**Orchard mowing robot**

**Who needs it**
- Fruit growers and mowing contractors, who buy from orchard-machinery dealers.
- They mow the grass between tree rows many times a season and lack drivers for it.

**What it does**
- Mows stored rows without a driver, and with no wires or markers laid in the ground.
- Knows its position and its heading, even when standing still.

**Volume**
- 150 machines a year.

**Size and mass**
- At most 1.70 m wide, 1.65 m long and 0.80 m high, to pass under branches and fit growers' trailers.
- At most 450 kg.

**Performance**
- Cuts at least 900 mm in one pass.
- Cutting height set by the machine itself, from 40 to 130 mm.
- At least 3.5 km/h on level turf.
- Climbs and holds on slopes of 25 degrees.
- Average ground pressure on level ground at most 20 kPa, to spare wet soil and roots.
- At least 1.5 hours of work in ordinary growth before refilling or recharging.

**Loads and surroundings**
- A trunk or branch may push the machine's upper edges sideways with 1,000 N without bending them for good.
- Rain, mud, dust, clippings and washing down.
- Uneven ground: the blades must not dig in.

**Safety**
- Slows for people ahead, and stops before or at light contact.
- Stop button on the machine and a remote stop; losing the radio link also stops it.
- Stop functions to performance level d of ISO 13849-1.
- Stones must not fly out of the cutting area.

**Service**
- Dealers work with ordinary hand tools.
- Bought wearing parts are standard trade sizes.
- Blades and bought wearing parts can be changed without dismantling the frame.

**Design reasoning**

**What the orchard asks of the machine**

I aim at 350 kg, but the pieces add up to an estimated 401 kg, so I size for 401. On 25 degrees, with 8% rolling resistance, the pull needed is 401 × 9.81 × (0.423 + 0.073) = 1,950 N. Two more cases matter. A ridge can put half the machine, 1,970 N, on one track wheel. A 1,000 N push at the crown of a guard must reach the frame.

**Tracks, with the deck between them**

Four wheels with 150 × 120 mm contact patches would press with 4,415 N / 0.072 m² = 61 kPa at the 450 kg limit. Two tracks, 150 mm wide with 900 mm on the ground, give 0.27 m² and 16 kPa.

A deck ahead of the tracks could cut wider than the machine. But an 810 mm deck and 1,162 mm tracks in line make 1,972 mm, which breaks the length limit. The deck therefore hangs between the tracks. The price is an uncut strip of about 266 mm on each side of a pass.

**Petrol for the blades, electricity for the tracks**

Taking 6 kW as the average draw, 1.5 hours needs 9 kWh. Lead-acid batteries at 25 kg/kWh would weigh 225 kg. Lithium could fit by weight, but each shift would end in a recharge. A 12 kW petrol engine drives the blades and a 28 V, 70 A alternator. Two 12 V, 45 Ah batteries buffer the electric track drives, which steer by speed difference.

**Track drives for an 85 mm gap**

Only 85 mm lies between side plate and track. A motor set crosswise is 187 mm long and would run through the side plate into the beam under the batteries. I stand each 1.5 kW motor upright on a 30:1 right-angle reducer, 68 mm thick. With its 8 mm pad, it leaves 9 mm to the track. The motor, 104 mm across, stands above the track's top run.

The sprocket has 11 teeth of 60 mm pitch, so its cord radius is 105 mm. At 130 N m rated, two sprockets pull 2 × 130 / 0.105 = 2,480 N against the 1,950 N needed. At 100 rpm the speed is 66 m/min, or 4.0 km/h. Each motor brake holds 6 × 30 = 180 N m at the sprocket, where the slope asks 87.

**Wheels that survive mud**

Each side has three rollers and a sliding idler between two 6 mm S235 beam plates, with windows to wash mud out. Every wheel runs on two sealed 6204 bearings. When reversing at the 260 N m peak, both runs at the idler pull 2,480 N, so its axle sees about 5 kN. Wheels are sand-cast iron, with draft on hub and rim beside the web, and turned at rim and seats.

**A deck that carries its own engine**

With the engine on the frame, belts 245 and 376 mm between centres would have to follow a deck that moves 61 mm either way, a slant of up to 14 degrees. V-belts won't stay in their grooves at that. So engine, clutch and alternator ride on the deck, on a braced bridge with four rubber mounts. The lift then carries about 125 kg.

Two cross shafts with 200 mm arms, joined by tie rods, keep the deck level. The actuators work hardest at the lowest cut: 1,226 N × 152 / 59 = 3.2 kN, where each of the two gives 4 kN. Their 50 mm stroke moves the cut from 29 to 150 mm.

The tie rods push the front shaft. If that shaft carried the whole deck through one rod, the rod would see 1,226 × 200 / 60 = 4.1 kN. A 10 × 30 mm bar, 760 mm long, buckles at about 9 kN; at 6 mm thick it would buckle at 1.9 kN.

Slots of 15 mm in the levers let the deck ride up 15 × 200 / 83 = 36 mm over a ridge, on four skids and a front wheel.

**Two staggered blades**

Two 518 mm blade circles, 480 mm apart across and 240 mm along, overlap by 38 mm in the cut yet pass 18 mm clear of each other. Side by side they would collide. Pulleys of 125 and 132 mm give tips of 77 to 93 m/s at 3,000 to 3,600 engine rpm. The tips swing back from stones. The 3 mm deck has skirts and lips reaching below the blades all round, with a rubber curtain ahead and a flap behind.

**Frame, guards and control box**

Two 4 mm side plates, 1,060 mm apart outside, are welded to rails, the lower cross tube and the box tray. Guards are 35 × 35 × 2 mm tube. Even if one post took the whole push, its foot would see 1,000 N × 386 mm / 2,580 mm³ = 150 MPa. The arch itself sees at most 1,000 × 1,189 / 4 / 2,580 = 115 MPa. S235 yields at 235.

At 150 a year, laser cutting, folding and sawn tube need no dedicated tooling. In return, folds need corner reliefs, and bush seats are finished after welding. Housings and pulleys are sand-cast iron; the spindle shafts are turned.

**Finding the way and stopping**

Two satellite antennas, 976 mm apart, give heading at standstill. Their domes end 5.5 mm below the tops of the arches. Navigation computer, safety controller, radars, foam bumper, motor drivers and radio receiver are bought. The radars cut speed to 0.5 m/s within 2.5 m of anything ahead, and stop forward travel at 0.8 m. The bumper stops blades and travel on contact. The stop button on the console, the remote stop or a lost radio link opens the main contactor, sets the brakes and stops the engine.

**Cables and fuel**

Cables leave the box through sealed glands. Those to lamps, radars, bumper and actuators follow the side plates; those to the deck hang in slack loops. The hose from the tank on the right rail passes the side plate through a gland and hangs slack to the deck too. The console's leads have slack, so it lifts by 200 mm and is laid forward with them connected.

**Assembly and service**

The frame is welded and coated, then gets drives, wheels, tracks and electrics. The deck is built complete beside it, and the frame is lowered over it. Batteries slide in through the rear opening; door and console follow. The clutch and alternator belt come out through a hatch under the deck.

Each spindle is put together first, then lowered into the deck and bolted from below. The housing alone would need an opening of 70.5 mm, but the dirt cup under it is 82 mm across, so deck and pads are cut out to 84 mm. The four bolts stand on a 106 mm circle, where their heads pass the cup by 0.85 mm; at 102 mm they would catch on it. With blade, belt guard and pulley off, the spindle lifts out whole. Its bearings need a press, as do those of the track wheels. Dealers therefore buy whole spindles, and track wheels with the bearings already in them; such spares cost more than bare bearings.

**Check against the brief**

- Width 1,530, length 1,468, height 704 mm: met, also with the deck fully raised.
- Mass: met by estimate at 401 kg; to be weighed.
- Cutting width 998 mm, height 29 to 150 mm: met.
- Speed 4.0 km/h: met.
- 25 degrees: met for drive force and brakes; grip and the engine's oil supply to be tested. The climb takes 2.1 kW at full speed and the alternator gives 2.0 before losses, so long climbs drain the batteries; how long a climb they allow, losses included, has to be worked out before release.
- Ground pressure 14.6 kPa: met.
- Running time: to be tested. The tank takes 6.2 litres; at 0.4 l/kWh and 6 kW that is 2.6 hours. Steep slopes leave part of it out of reach: about 2.3 litres at 25 degrees, which leaves 1.6 hours.
- Guard push: met for the tubes, about 150 MPa; the joints to the 4 mm side plates are to be tested, once the plates' bending there has been calculated.
- Weather and washing: to be tested.
- Uneven ground: to be tested. The full 36 mm of float exists only up to a 122 mm cut; at 150 mm, 8 remain. A hard knock can bend a skid's toe: 22 × 4 mm of S235, it yields at about 370 N straight up on its tip. It needs a brace, still to be drawn.
- Position, heading and driving stored rows without wires or markers: to be tested under foliage; the driving software isn't in the model yet.
- Stopping and thrown stones: to be tested. Performance level d: not shown; each stop function needs its own calculation, from sensor to contactor, drivers and brakes. Nothing senses behind, so backing up needs an operator holding the remote.
- Service: standard belts, bearings and batteries, with access by door, console and hatch, and to the blades from below: met. Hand tools: met, as the bearings that need a press come ready fitted in whole spindles and track wheels.
- Volume: the processes suit 150 a year; not costed.

design.py (build123d, millimetres) builds the pieces and their assembly, and ends with product, the parts list, where each made piece names the folder of its shop programs. Its other words: bodies: what moves as one, the first standing still; joins: how the copies of a body hold; joints: a tree, each at 0 in the pose drawn; stops: copies that meet at the end of a range; loops: pins that close a linkage; couples: gears, screws, belts and cables; followers: pushed along until they touch; rolls: how it runs on the floor; springs: their two ends; cables: drawn only; order: each copy with the way it comes from, and how far; show: about six seconds of the product at work; along: threaded on before the wire is fixed; yearly: how many are made in a year; spec: the ratings, loads, sizes and flows of such a product; drives: what moves each axis. Part 1 of 6:

FILE: design.py
"""Tracked orchard mowing robot. x to the right, y forward from the rear door, z up from the ground."""
import math

from build123d import *


SIDES = (-1, 1)  # left, right
PX, NX, PY, NY, PZ, NZ = (1, 0, 0), (-1, 0, 0), (0, 1, 0), (0, -1, 0), (0, 0, 1), (0, 0, -1)
CLEAR = {4: 4.5, 5: 5.5, 6: 6.6, 8: 9, 10: 11, 12: 13.5}  # clearance holes, ISO 273 medium
CLINCH_HOLE = {4: 5.4, 6: 8.7}
BEND_R = {2: 2, 3: 4, 4: 5}  # inside bend radius for each thickness
SKIN, PLATE = 2, 8  # covers; levers, lugs and carriers

# Body
HALF = 530  # half the width over the side plates
SIDE_T = 4
INNER = HALF - SIDE_T
BOX_L, FLOOR_Z, SILL_H, BULKHEAD_TOP = 210, 202, 10, 509  # control box, floor
FLOOR_BEAM, FLOOR_BEAM_Y, DRAIN_Y = (25, 50), 90, 155  # the beam carries the batteries from side plate to side plate
CREASE_Z, CONSOLE_SLOPE, CONSOLE_LIP = 445, 18.5, 34
CONSOLE_TOP = CREASE_Z + (BOX_L + SKIN) * math.tan(math.radians(CONSOLE_SLOPE))
CONSOLE_SCREW_X, CONSOLE_SCREW_Z = (-490, -240, 240, 490), 494
CONSOLE_SKIRT, CONSOLE_PLAY, SKIRT_SCREW = 28, 2, (60, -16)  # it laps the side plates, with play to them and to the header; its screw, up the slope and below it
SKIRT_PEG, SKIRT_SEAL = (8, 6), (200, 18, 3)  # the screw's shoulder, on which the skirt floats; foam in the play
HEADER_Y = SKIN + CONSOLE_PLAY  # the frame's rear face under the console
WAIST_Z, WAIST_Y = 430, (265, 1000)  # top edge of the side plates beside the engine
BELLY_Z, HEEL_Z, HEEL_Y, CHIN = 100, 62, (60, 225), (1130, 205)  # lower edge of the side plates
WINDOW_Y, WINDOW, WINDOW_Z = (350, 580, 880, 1085), (150, 90), 228
NOSE_Y, HOOD_Z, HOOD_REAR, HOOD_HALF = 1270, 525, 965, 680
HOOD_WING_Z, HOOD_LOW_Z = 412, 262
NOTCH_HALF, NOTCH_Y = (335, 210), 1165  # the hood's cut-out for the engine
HOOD_CORNER = 12
LAMP_X, LAMP_Z, LAMP_SLOT, LAMP_SCREW = 350, 462, (150, 26), 88
BUMPER_Z, BUMPER_SCREW_X, BUMPER_LEAD_X, BUMPER_ACCESS = 225, (-700, -350, 0, 350, 700), -515, 12
BUMPER_DEEP, BUMPER_H = 150, 100  # foam: it trips after 25 and gives 90 more, where a stop from creep speed takes 55
RADAR_X, RADAR_Z, RADAR, RADAR_SCREW, RADAR_PLUG = 400, 350, (100, 56, 26), 38, 16
CURTAIN_HALF, CURTAIN_LOW, CURTAIN_Z, CURTAIN_STRIP, CURTAIN_LEAVES = 500, 70, 286, 28, 10  # it hangs from the hood, out of the blades' reach
CURTAIN_SCREW_X, CURTAIN_SLIT = (-450, -225, 0, 225, 450), 120

# Rear door and flap
SEAM_Z, SEAM, DOOR_LOW = 400, 3, 160
STRIP_H, STRIP_T, FLAP_T, FLAP_LOW = 55, 3, 6, 42
STRIP_Z, STRIP_SCREW_X = 180, (-420, -210, 0, 210, 420)
DOOR_RETURN, DOOR_FOOT, DOOR_PLAY = (20, 30), 440, 3  # upper and lower folded edges; half the length of the lower one; beside the upper one
HINGE_X, HINGE_L, HINGE_LEAF, HINGE_T, KNUCKLE, HINGE_PIN = 483, 62, 24, 2, 8, 9
DOOR_SEAL, SEAL_SQUEEZE = (10, 6), 2  # foam all round the door
SILL_Y = SKIN + DOOR_SEAL[1] - SEAL_SQUEEZE  # the faces that the seal presses on
SEAL_Z = (FLOOR_Z - SILL_H, SEAM_Z - 7)
STRUT_L, STRUT_STROKE, STRUT_RISE, STRUT_X, RIB_T, RIB_LOW = 245, 90, 9, 484, 6, 270  # gas springs, on ribs of the door
STRUT_TOP, STRUT_FOOT = (54, 60), (214, 35)  # their balls from the hinge pin: distance, angle from the plumb line; they hold the door shut past centre
NUT_BAR, MAST_BAR_L = (16, 8), 62  # welded into the ends of the header and the masts
HINGE_HOLE = (18, 16)  # along the pin, and from it
LATCH_X, LATCH_D, TONGUE_Y, TONGUE_T, TONGUE_L, TONGUE_PLAY = 497, 16, 14, 3, 40, 0.5
TONGUE_RAMP = (5, 2)  # run and rise of the lead-in

# Panel: place across, distance up the slope
STOP_AT, LAMP_AT, SWITCH_AT, DISPLAY_AT = (-160, 62), (0, 68), (220, 66), (-264, 82)
GAUGE_AT = [(-70, 78), (70, 78)]
BUTTON_HOLE, GAUGE_HOLE = 22.3, 52.4  # IEC 60947-5-1 panel hole; 2 1/16 inch instrument hole

# Guards and rails
TUBE, TUBE_WALL, TUBE_R = 35, 2, 4
GUARD_X, GUARD_L, GUARD_LOW = 700, 1230, 283
ARCH_R, ARCH_Y, ARCH_TOP = 1175, 665, 686  # the arch's centre line
POST_Y = (SILL_Y + TUBE / 2, GUARD_L - TUBE / 2)  # posts, outriggers and rails begin ahead of the door, which shuts clear of them
ARCH_SLOPE = [math.degrees(math.asin(abs(y - ARCH_Y) / ARCH_R)) for y in POST_Y]
POST_TOP = [ARCH_TOP - ARCH_R * (1 - math.cos(math.radians(a))) for a in ARCH_SLOPE]
MITRE = [(90 - a) / 2 for a in ARCH_SLOPE]
SPAN = 2 * GUARD_X - TUBE  # between the posts
HEADER_WALL, HEADER_Z = 3, 420  # the tube behind the hinges
RAIL_W, RAIL_H, RAIL_WALL, RAIL_R = 75, 50, 2.5, 5
RAIL_Z, RAIL_START, RAIL_END_L = GUARD_LOW + TUBE, BOX_L, 65
RAIL_TOP = RAIL_Z + RAIL_H
RAIL_CAP_T, RAIL_DRAIN = 4, 6  # ahead of the track motors

# Antennas
MAST, MAST_WALL, MAST_Y, MAST_TOP, MAST_BOLT_Z = 30, 3, 640, 630, (393, 417)
ANTENNA_X, ANTENNA_D, ANTENNA_STEM, ANTENNA_DOME, ARM_W, ARM_T = 488, 152, 30, 34, 40, 4
ANTENNA_THREAD = (15.875, 25.4 / 11)  # 5/8-11 UNC survey mount
ANTENNA_SOCKETS = [(s * 8, -36) for s in SIDES]  # satellites; mobile and remote-control links

# Fuel tank, on the right rail
TANK_X, TANK_Y, TANK_W, TANK_L, TANK_H = 616, 570, 108, 650, 106
TANK_Z, TANK_FOOT, TANK_BOLT_X, TANK_BOLT_OUT = RAIL_TOP + PLATE, 26, (0, 40), 15  # feet
FILLER_AT, FILLER_D, FILLER_BORE, FILLER_H, FILLER_THREAD = (14, -100), 36, 28, 70, 14
FILLER_DIP = 12  # the neck reaches into the tank, and keeps a tenth of it for air
BREATHER_AT, BREATHER_HOLE, BREATHER_D = [(0, s * (TANK_L / 2 - 30)) for s in SIDES], 26, 19  # on a slope the upper one breathes, and the lower one's float shuts
OUTLET_AT, OUTLET_D, OUTLET_L = (20, 16), 14, 14  # in the front wall
SUMP_D, SUMP_BORE, SUMP_H, SUMP_FLOOR, BAFFLE_Y = 40, 34, 44, 10, 150  # at mid-length: it stays wet down to 14% full on 10 degrees, 36% on 30
DIP_D, DIP_WALL, DIP_BEND, DIP_END = 8, 1, 20, -24  # the pipe that draws from the sump
PORT, PORT_RING, COCK_L, COCK_BARB = (10, 1), (10.2, 14, 1), 32, (23, 32)  # M10 x 1 and its DIN 7603 ring; the fuel cock's barb: its height and its reach
BEARER_W, HOSE_Y, HOSE_D = 30, TANK_Y + TANK_L / 2 + OUTLET_L + PORT_RING[2] + COCK_BARB[0], 13

# Tracks: 150 x 60 x 41 rubber track
TRACK_X, TRACK_W, PITCH, LINKS, TEETH = 690, 150, 60, 41, 11
CORD_R = TEETH * PITCH / (2 * math.pi)
TRACK_IN, TRACK_OUT, AXLE_Z = 97, 113, 131  # radii round the end wheels: inside, band, lugs
SPROCKET_Y = 140
WHEELBASE = (LINKS - TEETH) * PITCH / 2
IDLER_Y = SPROCKET_Y + WHEELBASE
ROLLER_Y, ROLLER_R = (330, 590, 850), 65  # a third of a pitch out of step with each other
ROLLER_Z = AXLE_Z - TRACK_IN + ROLLER_R
RIM_W, HUB_W, HUB_D, WEB_T, RIM_T = 38, 50, 64, 8, 8  # wheels
TRACK_WINDOW = 19  # the rims run on the unbroken paths beside it
WHEEL_BEARING = (20, 47, 14)  # 6204
BEAM_GAP, BEAM_T, BEAM_Y, BEAM_Z, LID_T, LID_END = 72, 6, 285, (70, 170), 3, 915
BEAM_WINDOW, BEAM_WINDOW_Y = (64, 50), (400, 520, 770, 925)  # mud is washed out through them
WHEEL_PLAY, SEAT_RELIEF = 0.3, 0.3  # each side of a wheel, till its bolt draws the plates in; behind the second bearing of a pair
TENSION_TRAVEL, BLOCK, BLOCK_T, LUG_T, LUG_GAP, TENSION_L = 40, 30, 20, 12, 30, 80
CARRIER_Y, FOOT_Z, SHEAR_Z, SHEAR_T = (460, 700), (105, 155), 160, 3
CRADLE_W, CRADLE_DROP, CRADLE_PLAY = 18, 50, 0.5  # a carrier's ear: its width at the rail's corner, where it begins below it, its gap for the weld
SPROCKET_T, TOOTH_TIP, TOOTH_W, SPROCKET_PCD, SPROCKET_BOLTS = 15, 114, (27, 11), 76, 5
SPROCKET_HUB = (652, 702)  # from and to along x
SPIGOT_D, HUB_FLANGE_D, HUB_FLANGE_T, OUTPUT_D = 50, 98, 12, 30

# Track drives
MOTOR_X, MOTOR_D, MOTOR_Z, MOTOR_L, MOTOR_TOP, MOTOR_BOLT = 590, 104, 299, 138, 486, 44
MOTOR_SHAFT, RATIO, REDUCER_T = 14, 30, 68
PAD_W, PAD_TOP, PILOT_D = 150, 310, 60
REDUCER_X = HALF + PLATE
REDUCER_BOLTS = [(-42, -42), (42, -42), (-28, 114), (28, 114)]  # about the output
MOTOR_LEAD_Z, LEAD_SLOT, LEAD_SLOT_Z = (350, 396), (42, 104), 373  # the leads ride in the slot as the motor is lowered
GLAND_PLATE, GLAND_PLATE_HOLES, SIGNAL_GLAND_D = (70, 124), (56, 100), 20

# Deck lift
SHAFT_Y, SHAFT_Z, SHAFT_D, SHAFT_BORE, SHAFT_L = (435, 1195), 390, 30, 21, 1040
SHAFT_BUSH = (16, 22, 16, 28, 3)  # bore, outside, length, flange, flange thickness
STUB_L, STUB_PROUD, STUB_PLAY, STUB_BOLTS = 44, 4, 0.06, [(s * 22, 0) for s in SIDES]  # a stub lies in a reamed seat through pad and side plate
PIVOT_PAD, PIVOT_SHIM = (110, 56), 2.5  # the shims are chosen for 1 of end float in the frame as welded
CRANK_X, ARM_L, ARM_DROP, TIE_R, LEVER_R = 480, 200, 20, 60, 83
LINK_GAP, LINK_BUSH, LINK_END, LINK_T, TIE_W = 1, (12, 16), 18, 10, 30
LINK_X = CRANK_X + PLATE / 2 + LINK_GAP  # inner face of tie rods and deck lugs
ACTUATOR_L, STROKE, ACTUATOR_PIN, EYE_W, EYE_GAP = 245, 50, 10.2, 29, 12
FLOAT, FLOAT_STOP_Z = 15, 241  # slot in the levers: the deck rides up by 36 over a ridge, as far as its stops
ANCHOR_BACK = 45  # from the actuator's pin to the middle of its stay

# Deck and cutter
CUT_Z, DECK_Z, DECK_T, DECK_HALF, DECK_Y = 90, 173, 3, 513, (240, 1050)
SKIRT_LOW, LIP_LOW, CORNER_GAP = 78, 84, 0.5  # skirts and lips reach below the blades all round; the mulch drops under them
LIP_BAR, GUSSET, GUSSET_T, GUSSET_X = 20, 62, 4, (-300, -100, 100, 300)  # a tube along each lip's edge; gussets brace it under the deck tubes, 13 above the blades
DECK_TUBE_Y, LUG_Y_FOOT, LUG_FOOT = (284, 1021), (284, 1013), 60
SKID_X, SKID_W, SKID_T, SKID_L, SKID_TOE = 511, 22, 4, 130, (45, 35)  # the toe's length and angle
SCALP_D, SCALP_HUB, SCALP_REACH, SCALP_PIN, FORK_T, FORK_GAP, FORK_Z = 75, 44, 48, 12, 4, 46, (96, 160)  # anti-scalp wheel, level with the skids
SPINDLES = [(-240, 520), (240, 760)]
SPINDLE_BEARING = (25, 52, 15)  # 6205
HOUSING_D, HOUSING_Z, HOUSING_FLANGE, HOUSING_FLANGE_T, HOUSING_PCD = 70, (121, 201), 128, 15, 106  # the bolts' heads pass the dirt cup
BEARING_Z, NIPPLE_Z, NIPPLE_TAP, GREASE_WAY = (122, 185), DECK_Z + 9, 9, 4  # a grease gun's coupler, 15 across, clears the deck
NIPPLE_L, NIPPLE_NOTCH = 40, (11, 16)  # the nipple stands out through a notch in the belt guard
SPINDLE_PAD_D, SPINDLE_PAD_T = 190, 6
COLLAR_D, COLLAR_Z, TANG_D, TANG_AF, TANG_L = 45, (104, 116), 28, 20, 7
CUP_D, CUP_T, CUP_H = 82, 3, 13
SPINDLE_OPENING = CUP_D + 2  # in deck and pad: a whole spindle lifts out with its dirt cup
BLADE_R, BAR_W, PIVOT_R, TIP_W, TIP_T, TIP_PIN, TIP_BEVEL, TIP_EDGE = 260, 60, 175, 50, 5, 18, 30, 55
BAR_Z = COLLAR_Z[0] - PLATE
CLUTCH_D, PULLEY_D = 125, 132  # the tips run at 77 to 93 m/s with the engine at 3000 to 3600 rpm
PULLEY_Z, PULLEY_L, PULLEY_W, PULLEY_HUB, PULLEY_HOLES = 200, 50, 20, 42, (4, 20, 80)
BELT_Z, CHARGE_BELT_Z = (215, 235), 300
BELT_W, BELT_H, BELT_PITCH, GROOVE_ANGLE, GROOVE_DEEP = 11, 8, 3.3, 38, 12  # section A, ISO 4183
KEY = (8, 7, 4, 3.3)  # DIN 6885: width, height, depth in shaft, depth in hub
PULLEY_KEY_L, SPROCKET_KEY_L = 32, 40
END_TAP = 26  # M12 in the ends of shafts
JOCKEY_D, JOCKEY_DIP, JOCKEY_ARM, JOCKEY_LEAN, JOCKEY_EAR = 110, 54, 120, 22, 36  # the arm leans away from the line of the pulleys
JOCKEY_PAD, JOCKEY_PIN, JOCKEY_PLAY, JOCKEY_SWING = (40, 10), 40, 0.7, 10  # the pivot's pad; the length of its shoulder screw, and the end play; degrees, which take up 1% of the belt or more
SPRING_WIRE, SPRING_D, SPRING_COILS, SPRING_FREE, SPRING_L, HOOK_HOLE, HOOK_EDGE = 2.2, 18, 34.25, 104, 175, 4, 5  # 125 N, hooks crossed: 120 N or more in the slack run
GUARD_IN, GUARD_W, GUARD_Y, GUARD_TOP, GUARD_FOOT = 160, 167, (410, 950), 275, 26  # belt guards
GUARD_LEN = GUARD_Y[1] - GUARD_Y[0]
TIE_AT, TIE_SPAN, TIE_BAND = (40.5, 255), 30, (4.8, 1.3)  # the cable tie on a guard
PICKUP_D = 12
HATCH_D, HATCH_HOLE, HATCH_PCD = 210, 160, 186  # the clutch and the alternator's belt come out through it
SEAT_PRESS, SHAFT_PRESS, SLIP = 0.02, 0.01, 0.02  # bearing seats, N7 and k6; a keyed pulley, g6

# Engine and alternator
ENGINE_Y, ENGINE_Z, ENGINE_BOLT, ENGINE_PILOT = 810, 320, 90, 90  # four M10 on a 10 inch circle
CRANK_D, CRANK_KEY = 25.4, 6.35  # SAE J609 crank end
SHROUD_Z, SHROUD_HALF, SHROUD_REAR, GRILLE_R, GRILLE_H = (170, 240, 275), 192, 145, 130, 27
AIR_COVER, AIR_COVER_Y, RATING_PLATE, SHROUD_SCREW_X, GRILLE_CAP = (220, 95, 22), 190, (54, 48), 92, 66
BRIDGE_HALF, BRIDGE_Y, BRIDGE_T, BRIDGE_FOOT, BRIDGE_LIP, BRIDGE_BOLT = 165, (480, 950), 4, 44, 40, (125, 21)
MOUNT_D, MOUNT_H, MOUNT_STUD = 50, 30, 28  # the bridge stands on rubber, and rocks at 6 to 18 Hz, well under idle
BRIDGE_Z, CHEEK_T, CHEEK_ARCH = DECK_Z + MOUNT_H, 3, (500, 258)  # the cheeks arch over the belts from there, at that height
LEG_HALF, CLUTCH_GLAND_D = 151, 12
ALTERNATOR_Y, ALTERNATOR_EAR, ALTERNATOR_SLOT, CHARGE_D = 555, 82, 20, (112, 63)
CANOPY_Y, CANOPY_TOP, CANOPY_LIP, CANOPY_BOLT_Y, CANOPY_BOLT_Z = (470, 660), 484, 24, (515, 630), 293
CLUTCH_STOP, CLUTCH_SLOT = (52, 30, 262), 11.5  # length, height, lower edge; the field hangs loose on it
MUFFLER_AT, MUFFLER, MUFFLER_Y, TAILPIPE = (-240, 60), (130, 84), (70, 250), (45, 75)  # the pipe runs back, then up and out to the left

# Inside the control box
BATTERY = (197, 165, 170)  # 12 V 45 Ah block
BATTERY_X, BATTERY_Y, CLAMP_BOLT = BATTERY[0] / 2, 123, (224, 62)
CLEAT, CLEAT_X, CLEAT_Y, CLEAT_LEAD, CLEAT_PAD = (6, 110, 20), 201, 138, 60, (6, 80)  # foam on the cleats takes up the blocks' 2 of tolerance
CLAMP, CLAMP_T, CLAMP_POST = (484, 36, 26), 3, (14, 9)
BATTERY_PAD, CLAMP_H = (380, 25, 8), BATTERY[2] + 5  # foam, squeezed to 5
GEAR_X, GEAR_Z, GEAR_PLATE, GEAR_T, BUFFER_L = 380, 330, (250, 220), 6, 20
BUFFER_AT = [(u, v) for u in (-110, 110) for v in (-88, 58)]
DRIVER_V, DRIVER_HOLES = -52, (150, 70)
BOARD_V, BOARD, BOARD_T, BOARD_HOLES, STANDOFF = 58, (140, 92), 1.6, (128, 80), 10
PLUGS, PLUG_H = {"stop": (-46, -36), "box": (-20, -36), "bus": (20, -36), "supply": (45, -36), "clutch": (-46, 36), "stall": (-22, 36), "engine": (21, 36), "lamps": (46, 36)}, 10
SUPPLY_ROWS = 5.5  # between the two poles of the Mini-Fit supply plug
COMPUTER_AT, COMPUTER_HOLES, RECEIVER_AT = (-110, 428), (170, 84), (16, 432)
FAN_AT, FAN_SIZE, FAN_HOLES, FAN_T, FAN_GUARD_T = (90, 436), 80, 71.5, 25, 5
VENT_AT, VENT_SLOTS = [(s * 340, 335) for s in SIDES], (6, 14, 64, 7)  # the air leaves over the backs of the driver plates: count, pitch, length, width
COWL_W, COWL_Z, COWL_DEEP = 120, (-51, 45), 32  # about the middle of its opening
GLAND_X, GLAND_Z, GLAND_D = (-450, -400, -350, -300, 300, 350, 400, 450), 462, 25
SIDE_LOOM, LOOM_CLIP_Y = (515, 412), (360, 530, 760, 985)  # cables along the side plates
CONTACTOR_AT, FUSE_AT, BUSBAR_AT, SAFETY_AT, FLOOR_SCREW = (285, 88), (405, 88), (-325, 88), (-425, 88), 42
CONTACTOR_SCREWS, FUSE_SCREWS, BUSBAR_SCREWS, SAFETY_SCREWS = [[(s * u, s * FLOOR_SCREW) for s in SIDES] for u in (0, 48, 48, -31)]  # the front ones lie beside the drivers, and are reached from above
INTERLOCK_AT, TILT_AT, INTERLOCK_SCREWS = (-262, 26), (-330, 26), [(s * 24, 0) for s in SIDES]
TARGET, TARGET_Z = (30, 22, 8), 221  # the interlock's coded actuator, on two flush studs in the door


def polar(r, degrees, centre=(0, 0)):
    return centre[0] + r * math.cos(math.radians(degrees)), centre[1] + r * math.sin(math.radians(degrees))


def grid(w, h, centre=(0, 0)):
    return [(centre[0] + i * w / 2, centre[1] + j * h / 2) for i in SIDES for j in SIDES]


def ring_of(count, d, start=0, centre=(0, 0)):
    return [polar(d / 2, start + 360 * k / count, centre) for k in range(count)]


def jockey_place(spindle):
    """A jockey roller presses into the middle of the belt's slack run. Its arm turns about the origin, and its spring pulls along -y."""
    way = math.degrees(math.atan2(spindle[1] - ENGINE_Y, spindle[0]))
    middle = (spindle[0] / 2, (spindle[1] + ENGINE_Y) / 2)
    roller = polar((CLUTCH_D + PULLEY_D) / 4 + JOCKEY_D / 2 + BELT_PITCH - JOCKEY_DIP, way + 90, middle)
    return Pos(polar(JOCKEY_ARM, way + JOCKEY_LEAN, roller)) * Rot(0, 0, way)


def spot(place, point=(0, 0, 0)):
    return tuple((place * Pos(point)).position)


ARM_END, TIE_END, LEVER_END = polar(ARM_L, 180 + ARM_DROP), polar(TIE_R, 90 + ARM_DROP), polar(LEVER_R, 270 + ARM_DROP)
HANGERS = [(y + ARM_END[0], SHAFT_Z + ARM_END[1]) for y in SHAFT_Y]
TIE_PINS = [(y + TIE_END[0], SHAFT_Z + TIE_END[1]) for y in SHAFT_Y]
ROD_PIN = (SHAFT_Y[0] + LEVER_END[0], SHAFT_Z + LEVER_END[1])
BASE_PIN = (ROD_PIN[0] + ACTUATOR_L, ROD_PIN[1])
JOCKEY_ARMS, JOCKEY_END = [jockey_place(p) for p in SPINDLES], polar(JOCKEY_ARM, 180 + JOCKEY_LEAN)
JOCKEYS, JOCKEY_PIVOTS = [[spot(arm, p)[:2] for arm in JOCKEY_ARMS] for p in (JOCKEY_END, (0, 0))]
GUARD_AT = [(s * GUARD_IN, sum(GUARD_Y) / 2) for s in SIDES]
GUARD_BOLTS = [(GUARD_W / 2, s * (GUARD_LEN / 2 + GUARD_FOOT - 11)) for s in SIDES]
DECK_GUARD_BOLTS = [(x + s * u, y + s * v) for s, (x, y) in zip(SIDES, GUARD_AT) for u, v in GUARD_BOLTS]
HATCH_BOLTS = ring_of(4, HATCH_PCD, 45, (0, ENGINE_Y))
BRIDGE_BOLTS = [(s * BRIDGE_BOLT[0], y) for s in SIDES for y in (BRIDGE_Y[0] - BRIDGE_BOLT[1], BRIDGE_Y[1] + BRIDGE_BOLT[1])]
HOSE_GLAND, LEAD_GLANDS = (HOSE_Y, TANK_Z + OUTLET_AT[1]), [(0, z - LEAD_SLOT_Z) for z in MOTOR_LEAD_Z]
GLAND_PLATE_TAPS = grid(*GLAND_PLATE_HOLES, (SPROCKET_Y, LEAD_SLOT_Z))
STUB_SEATS = [(y, SHAFT_Z) for y in SHAFT_Y]
HOOD_BOLTS = [(s, y, CANOPY_BOLT_Z) for s in SIDES for y in CANOPY_BOLT_Y]
HINGE_HOLES_X = [s * HINGE_X + k * HINGE_HOLE[0] for s in SIDES for k in SIDES]
TANK_BOLTS = [(x, s * (TANK_L / 2 + TANK_BOLT_OUT)) for x in TANK_BOLT_X for s in SIDES]
FLOOR_UNITS = [(CONTACTOR_AT, CONTACTOR_SCREWS), (FUSE_AT, FUSE_SCREWS), (BUSBAR_AT, BUSBAR_SCREWS), (SAFETY_AT, SAFETY_SCREWS), (INTERLOCK_AT, INTERLOCK_SCREWS), (TILT_AT, INTERLOCK_SCREWS)]
FLOOR_SCREWS = [(x + u, y + v) for (x, y), screws in FLOOR_UNITS for u, v in screws]
TARGET_STUDS = [(INTERLOCK_AT[0] + u, TARGET_Z) for u, _ in INTERLOCK_SCREWS]
MODULE_SCREWS = [(0, s * BOARD_HOLES[1] / 2) for s in SIDES]
BULKHEAD_SCREWS = grid(*COMPUTER_HOLES, COMPUTER_AT) + [(RECEIVER_AT[0] + u, RECEIVER_AT[1] + v) for u, v in MODULE_SCREWS]
BULKHEAD_NUTS = BULKHEAD_SCREWS + grid(FAN_HOLES, FAN_HOLES, FAN_AT)
BUFFERS = [(s * GEAR_X + u, GEAR_Z + v) for s in SIDES for u, v in BUFFER_AT]
BOARD_SCREWS = grid(*BOARD_HOLES) + [(0, s * BOARD_HOLES[1] / 2) for s in SIDES]
BOARD_POSTS = [(u, BOARD_V + v) for u, v in BOARD_SCREWS]
GEAR_TAPS = grid(*DRIVER_HOLES, (0, DRIVER_V)) + BOARD_POSTS
STRUT_BALLS = [polar(r, angle - 90, (-HINGE_PIN, SEAM_Z)) for r, angle in (STRUT_TOP, STRUT_FOOT)]
STRUT_SHUT = math.dist(*STRUT_BALLS)
STRUT_SWING = math.degrees(math.acos((STRUT_TOP[0] ** 2 + STRUT_FOOT[0] ** 2 - STRUT_L**2) / (2 * STRUT_TOP[0] * STRUT_FOOT[0])))
DOOR_OPEN = math.floor(10 * (STRUT_TOP[1] - STRUT_FOOT[1] + STRUT_SWING)) / 10  # the gas springs are then right out
SLOPE = Plane((0, 0, CREASE_Z), PX, (0, -math.sin(math.radians(CONSOLE_SLOPE)), math.cos(math.radians(CONSOLE_SLOPE))))
SKIRT_BOLT = spot(Location(SLOPE), (0, *SKIRT_SCREW))[1:]


def at(point, way=PZ, across=None):
    """The place at a point with its z along way and its x along across."""
    return Location(Plane(tuple(point), across or (PY if abs(tuple(way)[0]) > 0.1 else PX), tuple(way)))


def block(x0, x1, y0, y1, z0, z1, mode=Mode.ADD):
    """Feature: a box between its limits."""
    with Locations(((x0 + x1) / 2, (y0 + y1) / 2, (z0 + z1) / 2)):
        Box(abs(x1 - x0), abs(y1 - y0), abs(z1 - z0), mode=mode)


def boss(d, length, points, way=PZ, mode=Mode.ADD):
    """Feature: round bosses that start at the points."""
    with Locations(*[at(p, way) for p in points]):
        Cylinder(d / 2, length, align=(Align.CENTER, Align.CENTER, Align.MIN), mode=mode)


def holes(d, depth, points, way=PZ):
    """Feature: holes that start at the points."""
    boss(d, depth, points, way, Mode.SUBTRACT)


def level(points, z):
    return [(x, y, z) for x, y in points]


def upright(points, y):
    return [(x, y, z) for x, z in points]


def outline(points, radius=0, plane=Plane.XY):
    """Sketch: a polygon; a corner takes the radius, or its own third number."""
    with BuildSketch(plane) as sketch:
        corners = [p[:2] for p in points]
        turning = sum(a[0] * b[1] - a[1] * b[0] for a, b in zip(corners, corners[1:] + corners[:1]))
        Polygon(*(corners if turning > 0 else corners[::-1]), align=None)
        for p in points:
            if r := (p[2] if len(p) > 2 else radius):
                fillet(sketch.vertices().sort_by_distance((p[0], p[1], 0))[0], r)
    return sketch.sketch


def folded(points, t, plane):
    """Sketch: the section of bent sheet. The points follow one face, and the metal lies to their left."""
    ways = [(Vector(b) - Vector(a)).normalized() for a, b in zip(points, points[1:])]
    face, back = [], []
    for p, a, b in zip(points, ways[:1] + ways, ways + ways[-1:]):
        turn, mitre = a.cross(b).Z, Vector(p) + Vector(-a.Y - b.Y, a.X + b.X) * (t / (1 + a.dot(b)))
        face.append((*p, (BEND_R[t] + t * (turn > 0)) * (abs(turn) > 1e-6)))
        back.append((mitre.X, mitre.Y, (BEND_R[t] + t * (turn < 0)) * (abs(turn) > 1e-6)))
    return outline(face + back[::-1], plane=plane)


def link(circles):
    """Sketch: the outline round two circles (x, y, radius)."""
    (x0, y0, r0), (x1, y1, r1) = circles
    way = math.degrees(math.atan2(y1 - y0, x1 - x0))
    side = math.degrees(math.acos((r0 - r1) / math.hypot(x1 - x0, y1 - y0)))
    a, b, c, d = polar(r0, way - side, (x0, y0)), polar(r1, way - side, (x1, y1)), polar(r1, way + side, (x1, y1)), polar(r0, way + side, (x0, y0))
    with BuildSketch() as sketch:
        with BuildLine():
            Line(a, b)
            ThreePointArc(b, polar(r1, way, (x1, y1)), c)
            Line(c, d)
            ThreePointArc(d, polar(r0, way + 180, (x0, y0)), a)
        make_face()
    return sketch.sketch


def spun(points, mode=Mode.ADD):
    """Feature: a profile of (radius, z) revolved about z."""
    revolve(outline(points, plane=Plane.XZ), Axis.Z, mode=mode)


def tube_section(w, h, wall, r, plane=Plane.XY):
    """Sketch: cold-formed hollow section, EN 10219."""
    with BuildSketch(plane) as sketch:
        RectangleRounded(w, h, r)
        RectangleRounded(w - 2 * wall, h - 2 * wall, r - wall, mode=Mode.SUBTRACT)
    return sketch.sketch


def groove(pitch_d, z):
    """Profile points of a V-belt groove, in rising z."""
    slope, top = math.tan(math.radians(GROOVE_ANGLE / 2)), pitch_d / 2 + BELT_PITCH
    wide, narrow = BELT_W / 2 + BELT_PITCH * slope, BELT_W / 2 + (BELT_PITCH - GROOVE_DEEP) * slope
    return [(top, z - wide), (top - GROOVE_DEEP, z - narrow), (top - GROOVE_DEEP, z + narrow), (top, z + wide)]


def keyway(width, reach, z0, z1):
    """Feature: a keyway in a bore along z, on its +x side."""
    block(0, reach, -width / 2, width / 2, z0, z1, Mode.SUBTRACT)


def keyseat(d, length, z):
    """Feature: the seat of a parallel key on the +x side of a shaft along z."""
    with BuildSketch(Plane.YZ.offset(d / 2 - KEY[2])) as seat:
        with Locations((0, z)):
            SlotOverall(length, KEY[0], rotation=90)
    extrude(seat.sketch, KEY[1], mode=Mode.SUBTRACT)


# ---------------------------------------------------------------- frame: one MIG weldment, powder coated


def sawn_tube(length, w=TUBE, h=TUBE, wall=TUBE_WALL, r=TUBE_R):
    with BuildPart() as tube:
        extrude(tube_section(w, h, wall, r), length)
    return tube.part


def make_side_plate():
    """Drawn with y of the robot along x and z along y."""
    slope, under = math.tan(math.radians(CONSOLE_SLOPE)), CREASE_Z - (SKIN + 1) / math.cos(math.radians(CONSOLE_SLOPE))
    nose, top = NOSE_Y - SKIN, HOOD_Z - SKIN
    edge = [(SKIN, DOOR_LOW - 25), (HEEL_Y[0], HEEL_Z), (HEEL_Y[1], HEEL_Z), (WAIST_Y[0], BELLY_Z), (CHIN[0], BELLY_Z), (nose, CHIN[1]), (nose, top), (WAIST_Y[1] + top - WAIST_Z, top),
            (WAIST_Y[1], WAIST_Z), (WAIST_Y[0], WAIST_Z), (BOX_L, CONSOLE_TOP - CONSOLE_LIP - 8), (BOX_L, under + BOX_L * slope), (HEADER_Y, under + HEADER_Y * slope), (HEADER_Y, SEAL_Z[1], 0), (SKIN, SEAL_Z[0], 0)]
    with BuildPart() as plate:
        with BuildSketch():
            add(outline(edge, 6))
            with Locations(*[(y, WINDOW_Z) for y in WINDOW_Y]):
                RectangleRounded(*WINDOW, 25, mode=Mode.SUBTRACT)
            with Locations((POST_Y[1], GUARD_LOW + TUBE / 2)):
                RectangleRounded(TUBE + 0.4, TUBE + 0.4, TUBE_R, mode=Mode.SUBTRACT)  # the front tie passes through
            with Locations((TONGUE_Y + TONGUE_T, STRIP_Z - 10)):
                RectangleRounded(2 * (TONGUE_T + TONGUE_PLAY), 46, 1, mode=Mode.SUBTRACT)  # keeper of the door latch
            with Locations((SKIN, sum(SEAL_Z) / 2)):
                RectangleRounded(2 * (SILL_Y - SKIN), SEAL_Z[1] - SEAL_Z[0] + 2, 1, mode=Mode.SUBTRACT)  # room for the door's seal
            with Locations((SPROCKET_Y, LEAD_SLOT_Z)):
                SlotOverall(*LEAD_SLOT[::-1], rotation=90, mode=Mode.SUBTRACT)
        extrude(amount=SIDE_T)
        holes(CLEAR[10], SIDE_T, [(SPROCKET_Y + u, AXLE_Z + v, 0) for u, v in REDUCER_BOLTS])
        holes(SHAFT_BUSH[0], SIDE_T, level(STUB_SEATS, 0))
        holes(CLEAR[8], SIDE_T, [(y + u, z + v, 0) for y, z in STUB_SEATS for u, v in STUB_BOLTS])
        holes(CLEAR[6], SIDE_T, [(MAST_Y, z, 0) for z in MAST_BOLT_Z])
        holes(GLAND_D + 0.4, SIDE_T, [(*HOSE_GLAND, 0)])
        holes(6, SIDE_T, [(*SKIRT_BOLT, 0)])  # M6
        holes(4, SIDE_T, level(GLAND_PLATE_TAPS, 0))  # M4
    return plate.part


def make_gland_plate():
    """Slid over a motor's leads from inside the box, and bedded on sealant."""
    with BuildPart() as plate:
        with BuildSketch():
            RectangleRounded(*GLAND_PLATE, 6)
        extrude(amount=SKIN)
        for d, place in zip((GLAND_D, SIGNAL_GLAND_D), LEAD_GLANDS):
            holes(d + 0.4, SKIN, [(*place, 0)])
        holes(CLEAR[4], SKIN, level(grid(*GLAND_PLATE_HOLES), 0))
    return plate.part


def make_box_tray():
    """Sill, floor and bulkhead of the control box. The sill is folded down, so that the batteries slide out through the door."""
    wall = BOX_L - SKIN
    with BuildPart() as tray:
        extrude(folded([(SILL_Y + SKIN, FLOOR_Z - SILL_H), (SILL_Y + SKIN, FLOOR_Z), (BOX_L, FLOOR_Z), (BOX_L, BULKHEAD_TOP)], SKIN, Plane.YZ), INNER, both=True)
        holes(CLEAR[8], SKIN, [(s * CLAMP_BOLT[0], CLAMP_BOLT[1], FLOOR_Z) for s in SIDES])
        holes(CLINCH_HOLE[4], SKIN, level(FLOOR_SCREWS, FLOOR_Z))
        holes(8, SKIN, [(s * (INNER - 30), DRAIN_Y, FLOOR_Z) for s in SIDES])  # drains
        holes(CLINCH_HOLE[6], SKIN, [(x, wall, CONSOLE_SCREW_Z) for x in CONSOLE_SCREW_X], PY)
        holes(CLINCH_HOLE[4], SKIN, upright(BULKHEAD_NUTS, wall), PY)
        holes(CLEAR[6], SKIN, upright(BUFFERS, wall), PY)
        holes(GLAND_D + 0.4, SKIN, [(x, wall, GLAND_Z) for x in GLAND_X], PY)
        with BuildSketch(Plane.XZ.offset(-BOX_L)):
            for k in range(-3, 4):  # grille of the fan
                with Locations((FAN_AT[0] + 10 * k, FAN_AT[1])):
                    SlotOverall(2 * round(math.sqrt(37**2 - (10 * k) ** 2)), 7, rotation=90)
            with Locations(*VENT_AT), GridLocations(VENT_SLOTS[1], 0, VENT_SLOTS[0], 1):
                SlotOverall(*VENT_SLOTS[2:], rotation=90)  # air outlets
        extrude(amount=SKIN, mode=Mode.SUBTRACT)
    return tray.part


def make_floor_beam():
    """Stitch-welded under the box's floor."""
    return sawn_tube(2 * INNER, *FLOOR_BEAM)


def make_battery_cleat():
    """Sawn from flat bar; the mitre at its rear end leads the battery in."""
    with BuildPart() as cleat:
        lead = CLEAT[0] * math.tan(math.radians(CLEAT_LEAD))
        extrude(outline([(0, -CLEAT[1] / 2 + lead), (CLEAT[0], -CLEAT[1] / 2), (CLEAT[0], CLEAT[1] / 2), (0, CLEAT[1] / 2)]), CLEAT[2] / 2, both=True)
    return cleat.part


def make_vent_cowl():
    """Keeps rain out of the fan or an air outlet; it is open below."""
    half, (low, top), corner = COWL_W / 2, COWL_Z, SKIN + BEND_R[SKIN]
    with BuildPart() as cowl:
        extrude(folded([(half, 0), (half, COWL_DEEP), (-half, COWL_DEEP), (-half, 0)], SKIN, Plane.XY.offset(low)), top - low - corner - 1)
        extrude(folded([(COWL_DEEP, low), (COWL_DEEP, top), (0, top)], SKIN, Plane.YZ), half - corner - 1, both=True)
    return cowl.part


def make_strut_lug():
    """Stands on the box's floor; its origin is the gas spring's stud, tapped M6."""
    low = FLOOR_Z + SKIN - STRUT_BALLS[1][1]
    with BuildPart() as lug:
        extrude(outline([(-22, low, 0), (22, low, 0), (10, 11), (-10, 11)], 8), RIB_T)
        holes(6, RIB_T, [(0, 0, 0)])
    return lug.part


def make_header_tube():
    with BuildPart() as tube:
        extrude(tube_section(TUBE, TUBE, HEADER_WALL, 2 * HEADER_WALL), 2 * INNER)
        holes(CLEAR[5], HEADER_WALL, [(-TUBE / 2, SEAM_Z + HINGE_HOLE[1] - HEADER_Z, INNER + x) for x in HINGE_HOLES_X], PX)
    return tube.part


def make_hinge_pad():
    """Welded on the header, flush with the console, which lifts off without the hinge. Its origin is the seam."""
    with BuildPart() as pad:
        extrude(outline([(-HINGE_L / 2, SEAM / 2), (HINGE_L / 2, SEAM / 2), (HINGE_L / 2, HINGE_LEAF), (-HINGE_L / 2, HINGE_LEAF)], 2), HEADER_Y)
        holes(CLEAR[5], HEADER_Y, [(s * HINGE_HOLE[0], HINGE_HOLE[1], 0) for s in SIDES])
    return pad.part


HINGE_BAR_Z, HINGE_BAR_L = HEADER_Z - TUBE / 2 + 2 * HEADER_WALL + NUT_BAR[0] / 2, 2 * (INNER - HINGE_X)  # it lies beside the tube's lower corner
HINGE_BAR_TAPS = [(SEAM_Z + HINGE_HOLE[1] - HINGE_BAR_Z, HINGE_BAR_L / 2 + s * HINGE_HOLE[0]) for s in SIDES]
MAST_BAR_TAPS = [(0, z - RAIL_TOP) for z in MAST_BOLT_Z]


def nut_bar(d, taps, length):
    """Sawn from flat bar and tapped; it lies along z from a tube's open end, against the wall at x = 0."""
    with BuildPart() as bar:
        block(0, NUT_BAR[1], -NUT_BAR[0] / 2, NUT_BAR[0] / 2, 0, length)
        holes(d, NUT_BAR[1], [(0, y, z) for y, z in taps], PX)
    return bar.part


def make_hinge_nut_bar():
    return nut_bar(5, HINGE_BAR_TAPS, HINGE_BAR_L)


def make_mast_nut_bar():
    return nut_bar(6, MAST_BAR_TAPS, MAST_BAR_L)


def make_cross_tube():
    return sawn_tube(SPAN)


def make_outrigger():
    return sawn_tube(SPAN / 2 - HALF)


def make_rail():
    return sawn_tube(GUARD_L - RAIL_START, RAIL_W, RAIL_H, RAIL_WALL, RAIL_R)


def make_rail_cap():
    """Welded on the rail's rear end and to the side plate, in line with the bulkhead: it keeps the tube square under the track's torque. x counts from the side plate."""
    with BuildPart() as cap:
        extrude(outline([(0, 0, 1), (RAIL_W, 0), (RAIL_W, RAIL_H), (0, RAIL_H, 1)], RAIL_R), RAIL_CAP_T)
        holes(RAIL_DRAIN, RAIL_CAP_T, [(RAIL_W / 2, RAIL_CAP_T + RAIL_DRAIN / 2, 0)])
    return cap.part


def make_rail_end():
    return sawn_tube(RAIL_END_L, RAIL_W, RAIL_H, RAIL_WALL, RAIL_R)


BUMPER_HALF = TRACK_X + TRACK_W / 2  # as wide as the tracks
BUMPER_HOLES = [(-TUBE / 2, 0, BUMPER_HALF + x) for x in (*BUMPER_SCREW_X, BUMPER_LEAD_X)]


def make_bumper_tube():
    with BuildPart() as tube:
        extrude(tube_section(TUBE, TUBE, TUBE_WALL, TUBE_R), 2 * BUMPER_HALF)
        holes(CLEAR[6], TUBE, BUMPER_HOLES, PX)
        holes(BUMPER_ACCESS, TUBE_WALL, BUMPER_HOLES, PX)  # the screws' heads pass the rear wall
        holes(BUMPER_ACCESS, TUBE, BUMPER_HOLES[-1:], PX)  # the lead's M8 plug, 10 across, passes both walls
    return tube.part


def guard_post(end):
    """Mitred at its top, low toward +x, where the arch leaves it."""
    high = POST_TOP[end] - GUARD_LOW
    with BuildPart() as post:
        extrude(tube_section(TUBE, TUBE, TUBE_WALL, TUBE_R), high + TUBE)
        split(bisect_by=Plane((0, 0, high), z_dir=(math.sin(math.radians(MITRE[end])), 0, math.cos(math.radians(MITRE[end])))), keep=Keep.BOTTOM)
    return post.part


def make_rear_post():
    return guard_post(0)


def make_front_post():
    return guard_post(1)


ARCH_STOCK = 1  # degrees rolled beyond each mitre
ARCH_VENTS = [polar(ARCH_R, 90 - s * (slope - 3), (0, -ARCH_R)) for s, slope in zip(SIDES, ARCH_SLOPE)]  # vents for welding


def make_guard_arch():
    """Rolled about z, with its crown on the origin and its front end toward +x."""
    start = polar(ARCH_R, 90 - ARCH_SLOPE[1] - ARCH_STOCK, (0, -ARCH_R))
    across = polar(1, 90 - ARCH_SLOPE[1] - ARCH_STOCK)
    with BuildPart() as arch:
        revolve(tube_section(TUBE, TUBE, TUBE_WALL, TUBE_R, Plane((*start, 0), (*across, 0), (-across[1], across[0], 0))), Axis((0, -ARCH_R, 0), PZ), sum(ARCH_SLOPE) + 2 * ARCH_STOCK)
        for s, y, z, mitre in zip(SIDES, POST_Y, POST_TOP, MITRE):
            split(bisect_by=Plane((y - ARCH_Y, z - ARCH_TOP, 0), z_dir=(*polar(1, 90 + s * mitre), 0)), keep=Keep.TOP)
        holes(CLEAR[5], TUBE, level(ARCH_VENTS, -TUBE / 2))
    return arch.part


def make_front_hood():
    with BuildPart() as hood:
        extrude(folded([(NOSE_Y, HOOD_LOW_Z), (NOSE_Y, HOOD_Z), (HOOD_REAR, HOOD_Z)], SKIN, Plane.YZ), HOOD_HALF, both=True)
        notch = [(-NOTCH_HALF[0], HOOD_REAR), (NOTCH_HALF[0], HOOD_REAR), (NOTCH_HALF[1], NOTCH_Y, 20), (-NOTCH_HALF[1], NOTCH_Y, 20)]
        extrude(outline(notch, plane=Plane.XY.offset(HOOD_Z - SKIN)), SKIN, mode=Mode.SUBTRACT)
        for s in SIDES:  # room for the tracks
            corner = [(s * HALF, HOOD_LOW_Z), (s * HOOD_HALF, HOOD_LOW_Z), (s * HOOD_HALF, HOOD_WING_Z), (s * HALF, HOOD_WING_Z, 20)]
            extrude(outline(corner, plane=Plane.XZ.offset(-NOSE_Y)), SKIN, mode=Mode.SUBTRACT)
        with BuildSketch(Plane.XZ.offset(-NOSE_Y)):
            with Locations(*[(s * LAMP_X, LAMP_Z) for s in SIDES]):
                RectangleRounded(*LAMP_SLOT, 4)
                with GridLocations(2 * LAMP_SCREW, 0, 2, 1):
                    Circle(CLEAR[5] / 2)
            with Locations(*[(s * RADAR_X, RADAR_Z) for s in SIDES]):
                Circle(RADAR_PLUG / 2 + 1)
                with GridLocations(2 * RADAR_SCREW, 0, 2, 1):
                    Circle(CLEAR[5] / 2)
            with Locations(*[(x, CURTAIN_Z) for x in CURTAIN_SCREW_X]):
                Circle(CLEAR[6] / 2)
        extrude(amount=SKIN, mode=Mode.SUBTRACT)
        corners = [(HOOD_HALF, HOOD_REAR, HOOD_Z - SKIN / 2), (NOTCH_HALF[0], HOOD_REAR, HOOD_Z - SKIN / 2), (HOOD_HALF, NOSE_Y - SKIN / 2, HOOD_WING_Z)]
        fillet([hood.edges().sort_by_distance((s * x, y, z))[0] for s in SIDES for x, y, z in corners], HOOD_CORNER)
    return hood.part


def make_pivot_pad():
    """Stands on the rail, and carries a lift shaft's stub into it."""
    (w, h), low = PIVOT_PAD, RAIL_TOP - SHAFT_Z
    with BuildPart() as pad:
        extrude(outline([(-w / 2, low, 4), (w / 2, low, 4), (w / 2, low + h), (-w / 2, low + h)], 20), PLATE)
        holes(SHAFT_BUSH[0], PLATE, [(0, 0, 0)])
        holes(8, PLATE, level(STUB_BOLTS, 0))  # M8
    return pad.part


def make_reducer_pad():
    low, high = HEEL_Z - AXLE_Z, PAD_TOP - AXLE_Z
    with BuildPart() as pad:
        extrude(outline([(-PAD_W / 2, low), (PAD_W / 2, low), (PAD_W / 2, high), (-PAD_W / 2, high)], 15), PLATE)
        holes(PILOT_D + 0.4, PLATE, [(0, 0, 0)])
        holes(CLEAR[10], PLATE, level(REDUCER_BOLTS, 0))
    return pad.part


def make_track_carrier():
    """Cradles the rail, and is welded to its bottom and its outer wall; its foot passes through both beam plates. x counts from the side plate."""
    near, far = TRACK_X - BEAM_GAP / 2 - BEAM_T - HALF, TRACK_X + BEAM_GAP / 2 + BEAM_T - HALF
    neck, wall, tip = RAIL_W - RAIL_R, RAIL_W + CRADLE_PLAY, RAIL_TOP - RAIL_R
    ear = [(neck, RAIL_Z - CRADLE_DROP, 30), (wall + CRADLE_W, RAIL_Z, 30), (wall + PLATE, tip, 3), (wall, tip), (wall, RAIL_Z, RAIL_R - 1)]
    edge = [(0, BELLY_Z - 2), (near, BELLY_Z - 2), (near, FOOT_Z[0]), (far, FOOT_Z[0]), (far, FOOT_Z[1]), (near, FOOT_Z[1]), (near, BEAM_Z[1]), (neck, BEAM_Z[1] + 45, 30), *ear, (0, RAIL_Z)]
    with BuildPart() as carrier:
        extrude(outline(edge), PLATE)
    return carrier.part


def make_carrier_web():
    """Lies between the two carriers of a side, and takes the track's pull from the beam to the side plate. Mud falls through its hole."""
    w, h = TRACK_X - BEAM_GAP / 2 - BEAM_T - HALF, CARRIER_Y[1] - CARRIER_Y[0] - PLATE
    with BuildPart() as web:
        with BuildSketch():
            RectangleRounded(w, h, 8)
            Circle(w / 4, mode=Mode.SUBTRACT)
        extrude(amount=SHEAR_T)
    return web.part

def make_beam_plate():
    """Drawn with y of the robot along x and z along y."""
    end = IDLER_Y + TENSION_TRAVEL / 2 + BLOCK
    edge = [(BEAM_Y, BEAM_Z[0]), (LID_END, BEAM_Z[0]), (end, 2 * AXLE_Z - BEAM_Z[1]), (end, BEAM_Z[1]), (BEAM_Y, BEAM_Z[1], 4)]
    with BuildPart() as plate:
        with BuildSketch():
            add(outline(edge, 25))
            with Locations((IDLER_Y, AXLE_Z)):
                SlotCenterToCenter(TENSION_TRAVEL, CLEAR[12], mode=Mode.SUBTRACT)
            with Locations(*[(y, sum(FOOT_Z) / 2) for y in CARRIER_Y]):
                Rectangle(PLATE + 0.4, FOOT_Z[1] - FOOT_Z[0] + 0.4, mode=Mode.SUBTRACT)
            with Locations(*[(y, sum(BEAM_Z) / 2) for y in BEAM_WINDOW_Y]):
                RectangleRounded(*BEAM_WINDOW, 15, mode=Mode.SUBTRACT)
        extrude(amount=BEAM_T)
        holes(CLEAR[12], BEAM_T, [(y, ROLLER_Z, 0) for y in ROLLER_Y])
    return plate.part


def make_beam_lid():
    with BuildPart() as lid:
        with BuildSketch():
            RectangleRounded(BEAM_GAP + BEAM_T, LID_END - BEAM_Y - 10, 4)
        extrude(amount=LID_T)
    return lid.part


def make_tension_lug():
    """Sawn from flat bar, tapped M10."""
    with BuildPart() as lug:
        block(-BLOCK / 2, BLOCK / 2, -LUG_T / 2, LUG_T / 2, 0, BLOCK_T + 4)
        holes(10, LUG_T, [(0, -LUG_T / 2, BLOCK_T / 2 + 2)], PY)
    return lug.part


def make_actuator_stay():
    return sawn_tube(INNER - CRANK_X - PLATE / 2)


def make_actuator_tab():
    """Its leg stops the deck when that rides up."""
    leg, low = (ANCHOR_BACK - TUBE / 2, ANCHOR_BACK + TUBE / 2), FLOAT_STOP_Z - BASE_PIN[1]
    with BuildPart() as tab:
        with BuildSketch():
            add(link([(0, 0, 12), (ANCHOR_BACK, 0, TUBE * 0.85)]))
            add(outline([(leg[0], 0, 0), (leg[0], low), (leg[1], low), (leg[1], 0, 0)], 5))
        extrude(amount=PLATE)
        holes(ACTUATOR_PIN, PLATE, [(0, 0, 0)])
    return tab.part


def make_tank_bearer():
    """Its origin lies under the middle of the tank."""
    with BuildPart() as bearer:
        extrude(outline([(HALF + 10 - TANK_X, -BEARER_W / 2), (TANK_W / 2, -BEARER_W / 2), (TANK_W / 2, BEARER_W / 2), (HALF + 10 - TANK_X, BEARER_W / 2)], 4), PLATE)
        holes(6, PLATE, [(x, 0, 0) for x in TANK_BOLT_X])  # M6
    return bearer.part


# ---------------------------------------------------------------- console, door, antennas and tank


def make_console():
    """Its lip is screwed to the bulkhead, and its skirts float on two shoulder screws; lifted off, it opens the battery poles and the fuses from above."""
    front, side, corner = BOX_L + SKIN, HALF + CONSOLE_PLAY + SKIN, SKIN + BEND_R[SKIN]
    foot, run = SEAM_Z + SEAM / 2, front / math.cos(math.radians(CONSOLE_SLOPE))
    across = Plane(SLOPE.from_local_coords((0, run - corner - 3, 0)), PX, -SLOPE.y_dir)
    with BuildPart() as console:
        extrude(folded([(front, CONSOLE_TOP - CONSOLE_LIP), (front, CONSOLE_TOP), (0, CREASE_Z), (0, foot)], SKIN, Plane.YZ), side - corner - 1, both=True)
        extrude(folded([(side, -CONSOLE_SKIRT), (side, 0), (-side, 0), (-side, -CONSOLE_SKIRT)], SKIN, across), run - 2 * (corner + 2))
        block(-HALF, HALF, 0, SKIN, foot, CREASE_Z - corner)
        with BuildSketch(SLOPE):
            with Locations(STOP_AT, LAMP_AT, SWITCH_AT, DISPLAY_AT):
                Circle(BUTTON_HOLE / 2)
            with Locations(*GAUGE_AT):
                Circle(GAUGE_HOLE / 2)
        extrude(amount=-SKIN, mode=Mode.SUBTRACT)
        with BuildSketch(Plane.XZ):
            with Locations(*[(s * HINGE_X, SEAM_Z) for s in SIDES]):
                RectangleRounded(HINGE_L + 2 * CONSOLE_PLAY, 2 * (HINGE_LEAF + CONSOLE_PLAY), 2)  # round the hinges
        extrude(amount=-SKIN, mode=Mode.SUBTRACT)
        holes(CLEAR[6] + 0.4, SKIN, [(x, BOX_L, CONSOLE_SCREW_Z) for x in CONSOLE_SCREW_X], PY)
        holes(SKIRT_PEG[0] + CONSOLE_PLAY, 2 * side, [(-side, *SKIRT_BOLT)], PX)
    return console.part


def flap_panel(low, high, t):
    """Flap and strip are as wide as the body and share their holes."""
    with BuildPart() as panel:
        extrude(outline([(-HALF, low), (HALF, low), (HALF, high), (-HALF, high)], 3), t)
        holes(CLEAR[6], t, [(x, STRIP_Z, 0) for x in STRIP_SCREW_X])
        holes(LATCH_D + 0.3, t, [(s * LATCH_X, STRIP_Z, 0) for s in SIDES])
    return panel.part


def make_rear_door():
    """Its folded edges stiffen it; the upper one rises against the seal as the door shuts."""
    top, relief = SEAM_Z - SEAM / 2, SKIN + BEND_R[SKIN] + 1
    with BuildPart() as door:
        extrude(outline([(-HALF, DOOR_LOW + relief), (HALF, DOOR_LOW + relief), (HALF, top - relief), (-HALF, top - relief)], 3, Plane.XZ), -SKIN)
        extrude(folded([(DOOR_RETURN[0], top), (0, top), (0, STRIP_Z)], SKIN, Plane.YZ), INNER - DOOR_PLAY, both=True)
        extrude(folded([(0, STRIP_Z), (0, DOOR_LOW), (DOOR_RETURN[1], DOOR_LOW)], SKIN, Plane.YZ), DOOR_FOOT, both=True)
        holes(CLEAR[6], SKIN, [(x, 0, STRIP_Z) for x in STRIP_SCREW_X], PY)
        holes(LATCH_D + 0.3, SKIN, [(s * LATCH_X, 0, STRIP_Z) for s in SIDES], PY)
        holes(CLEAR[5], SKIN, [(x, 0, SEAM_Z - HINGE_HOLE[1]) for x in HINGE_HOLES_X], PY)
        holes(4, SKIN, upright(TARGET_STUDS, 0), PY)
    return door.part


def make_door_rib():
    """Carries a gas spring's stud, tapped M6. Drawn with y of the robot along x and z along y."""
    top, (y, z) = SEAM_Z - SEAM / 2 - SKIN, STRUT_BALLS[0]
    with BuildPart() as rib:
        extrude(outline([(SKIN, RIB_LOW), (SKIN, top - 4), (SKIN + 4, top), (DOOR_RETURN[0], top), (y + 17, z + 6, 12), (SKIN + 8, RIB_LOW)]), RIB_T)
        holes(6, RIB_T, [(y, z, 0)])
    return rib.part


def make_debris_flap():
    return flap_panel(FLAP_LOW, DOOR_LOW + STRIP_H, FLAP_T)


def make_flap_strip():
    return flap_panel(DOOR_LOW, DOOR_LOW + STRIP_H, STRIP_T)


def make_antenna_mast():
    with BuildPart() as mast:
        extrude(tube_section(MAST, MAST, MAST_WALL, 2 * MAST_WALL), MAST_TOP - RAIL_TOP)
        holes(CLEAR[6], MAST_WALL, [(-MAST / 2, *p) for p in MAST_BAR_TAPS], PX)
    return mast.part


def make_antenna_arm():
    """Caps the mast; its origin is the antenna's bolt."""
    reach = HALF + MAST + 4 - ANTENNA_X
    with BuildPart() as arm:
        extrude(outline([(-ARM_W / 2, -ARM_W / 2, 16), (reach, -ARM_W / 2), (reach, ARM_W / 2), (-ARM_W / 2, ARM_W / 2, 16)], 4), ARM_T)
        holes(16.5, ARM_T, [(0, 0, 0)])
    return arm.part


def make_tank_trough():
    """Floor and side walls; it is welded under the tank top, between its end walls. The tank is then leak-tested, and lined with a fuel-proof epoxy."""
    with BuildPart() as trough:
        extrude(folded([(-TANK_W / 2, TANK_H - SKIN), (-TANK_W / 2, 0), (TANK_W / 2, 0), (TANK_W / 2, TANK_H - SKIN)], SKIN, Plane.XZ), TANK_L / 2 - SKIN, both=True)
        fillet(trough.edges().filter_by(Axis.X).group_by(Axis.Z)[-1], BEND_R[SKIN])
        holes(SUMP_PROFILE[-1][0] * 2 + 0.3, SKIN, [(OUTLET_AT[0], 0, 0)])
    return trough.part


def make_tank_top():
    """Top, end walls and feet."""
    end, toe = TANK_L / 2, TANK_L / 2 + TANK_FOOT
    with BuildPart() as top:
        extrude(folded([(toe, SKIN), (end, SKIN), (end, TANK_H), (-end, TANK_H), (-end, SKIN), (-toe, SKIN)], SKIN, Plane.YZ), TANK_W / 2, both=True)
        holes(FILLER_BORE + 4.3, SKIN, [(*FILLER_AT, TANK_H)], NZ)
        holes(BREATHER_HOLE, SKIN, level(BREATHER_AT, TANK_H), NZ)
        holes(OUTLET_D + 0.3, SKIN, [(OUTLET_AT[0], end, OUTLET_AT[1])], NY)
        holes(CLEAR[6] + 0.4, SKIN, level(TANK_BOLTS, 0))
    return top.part
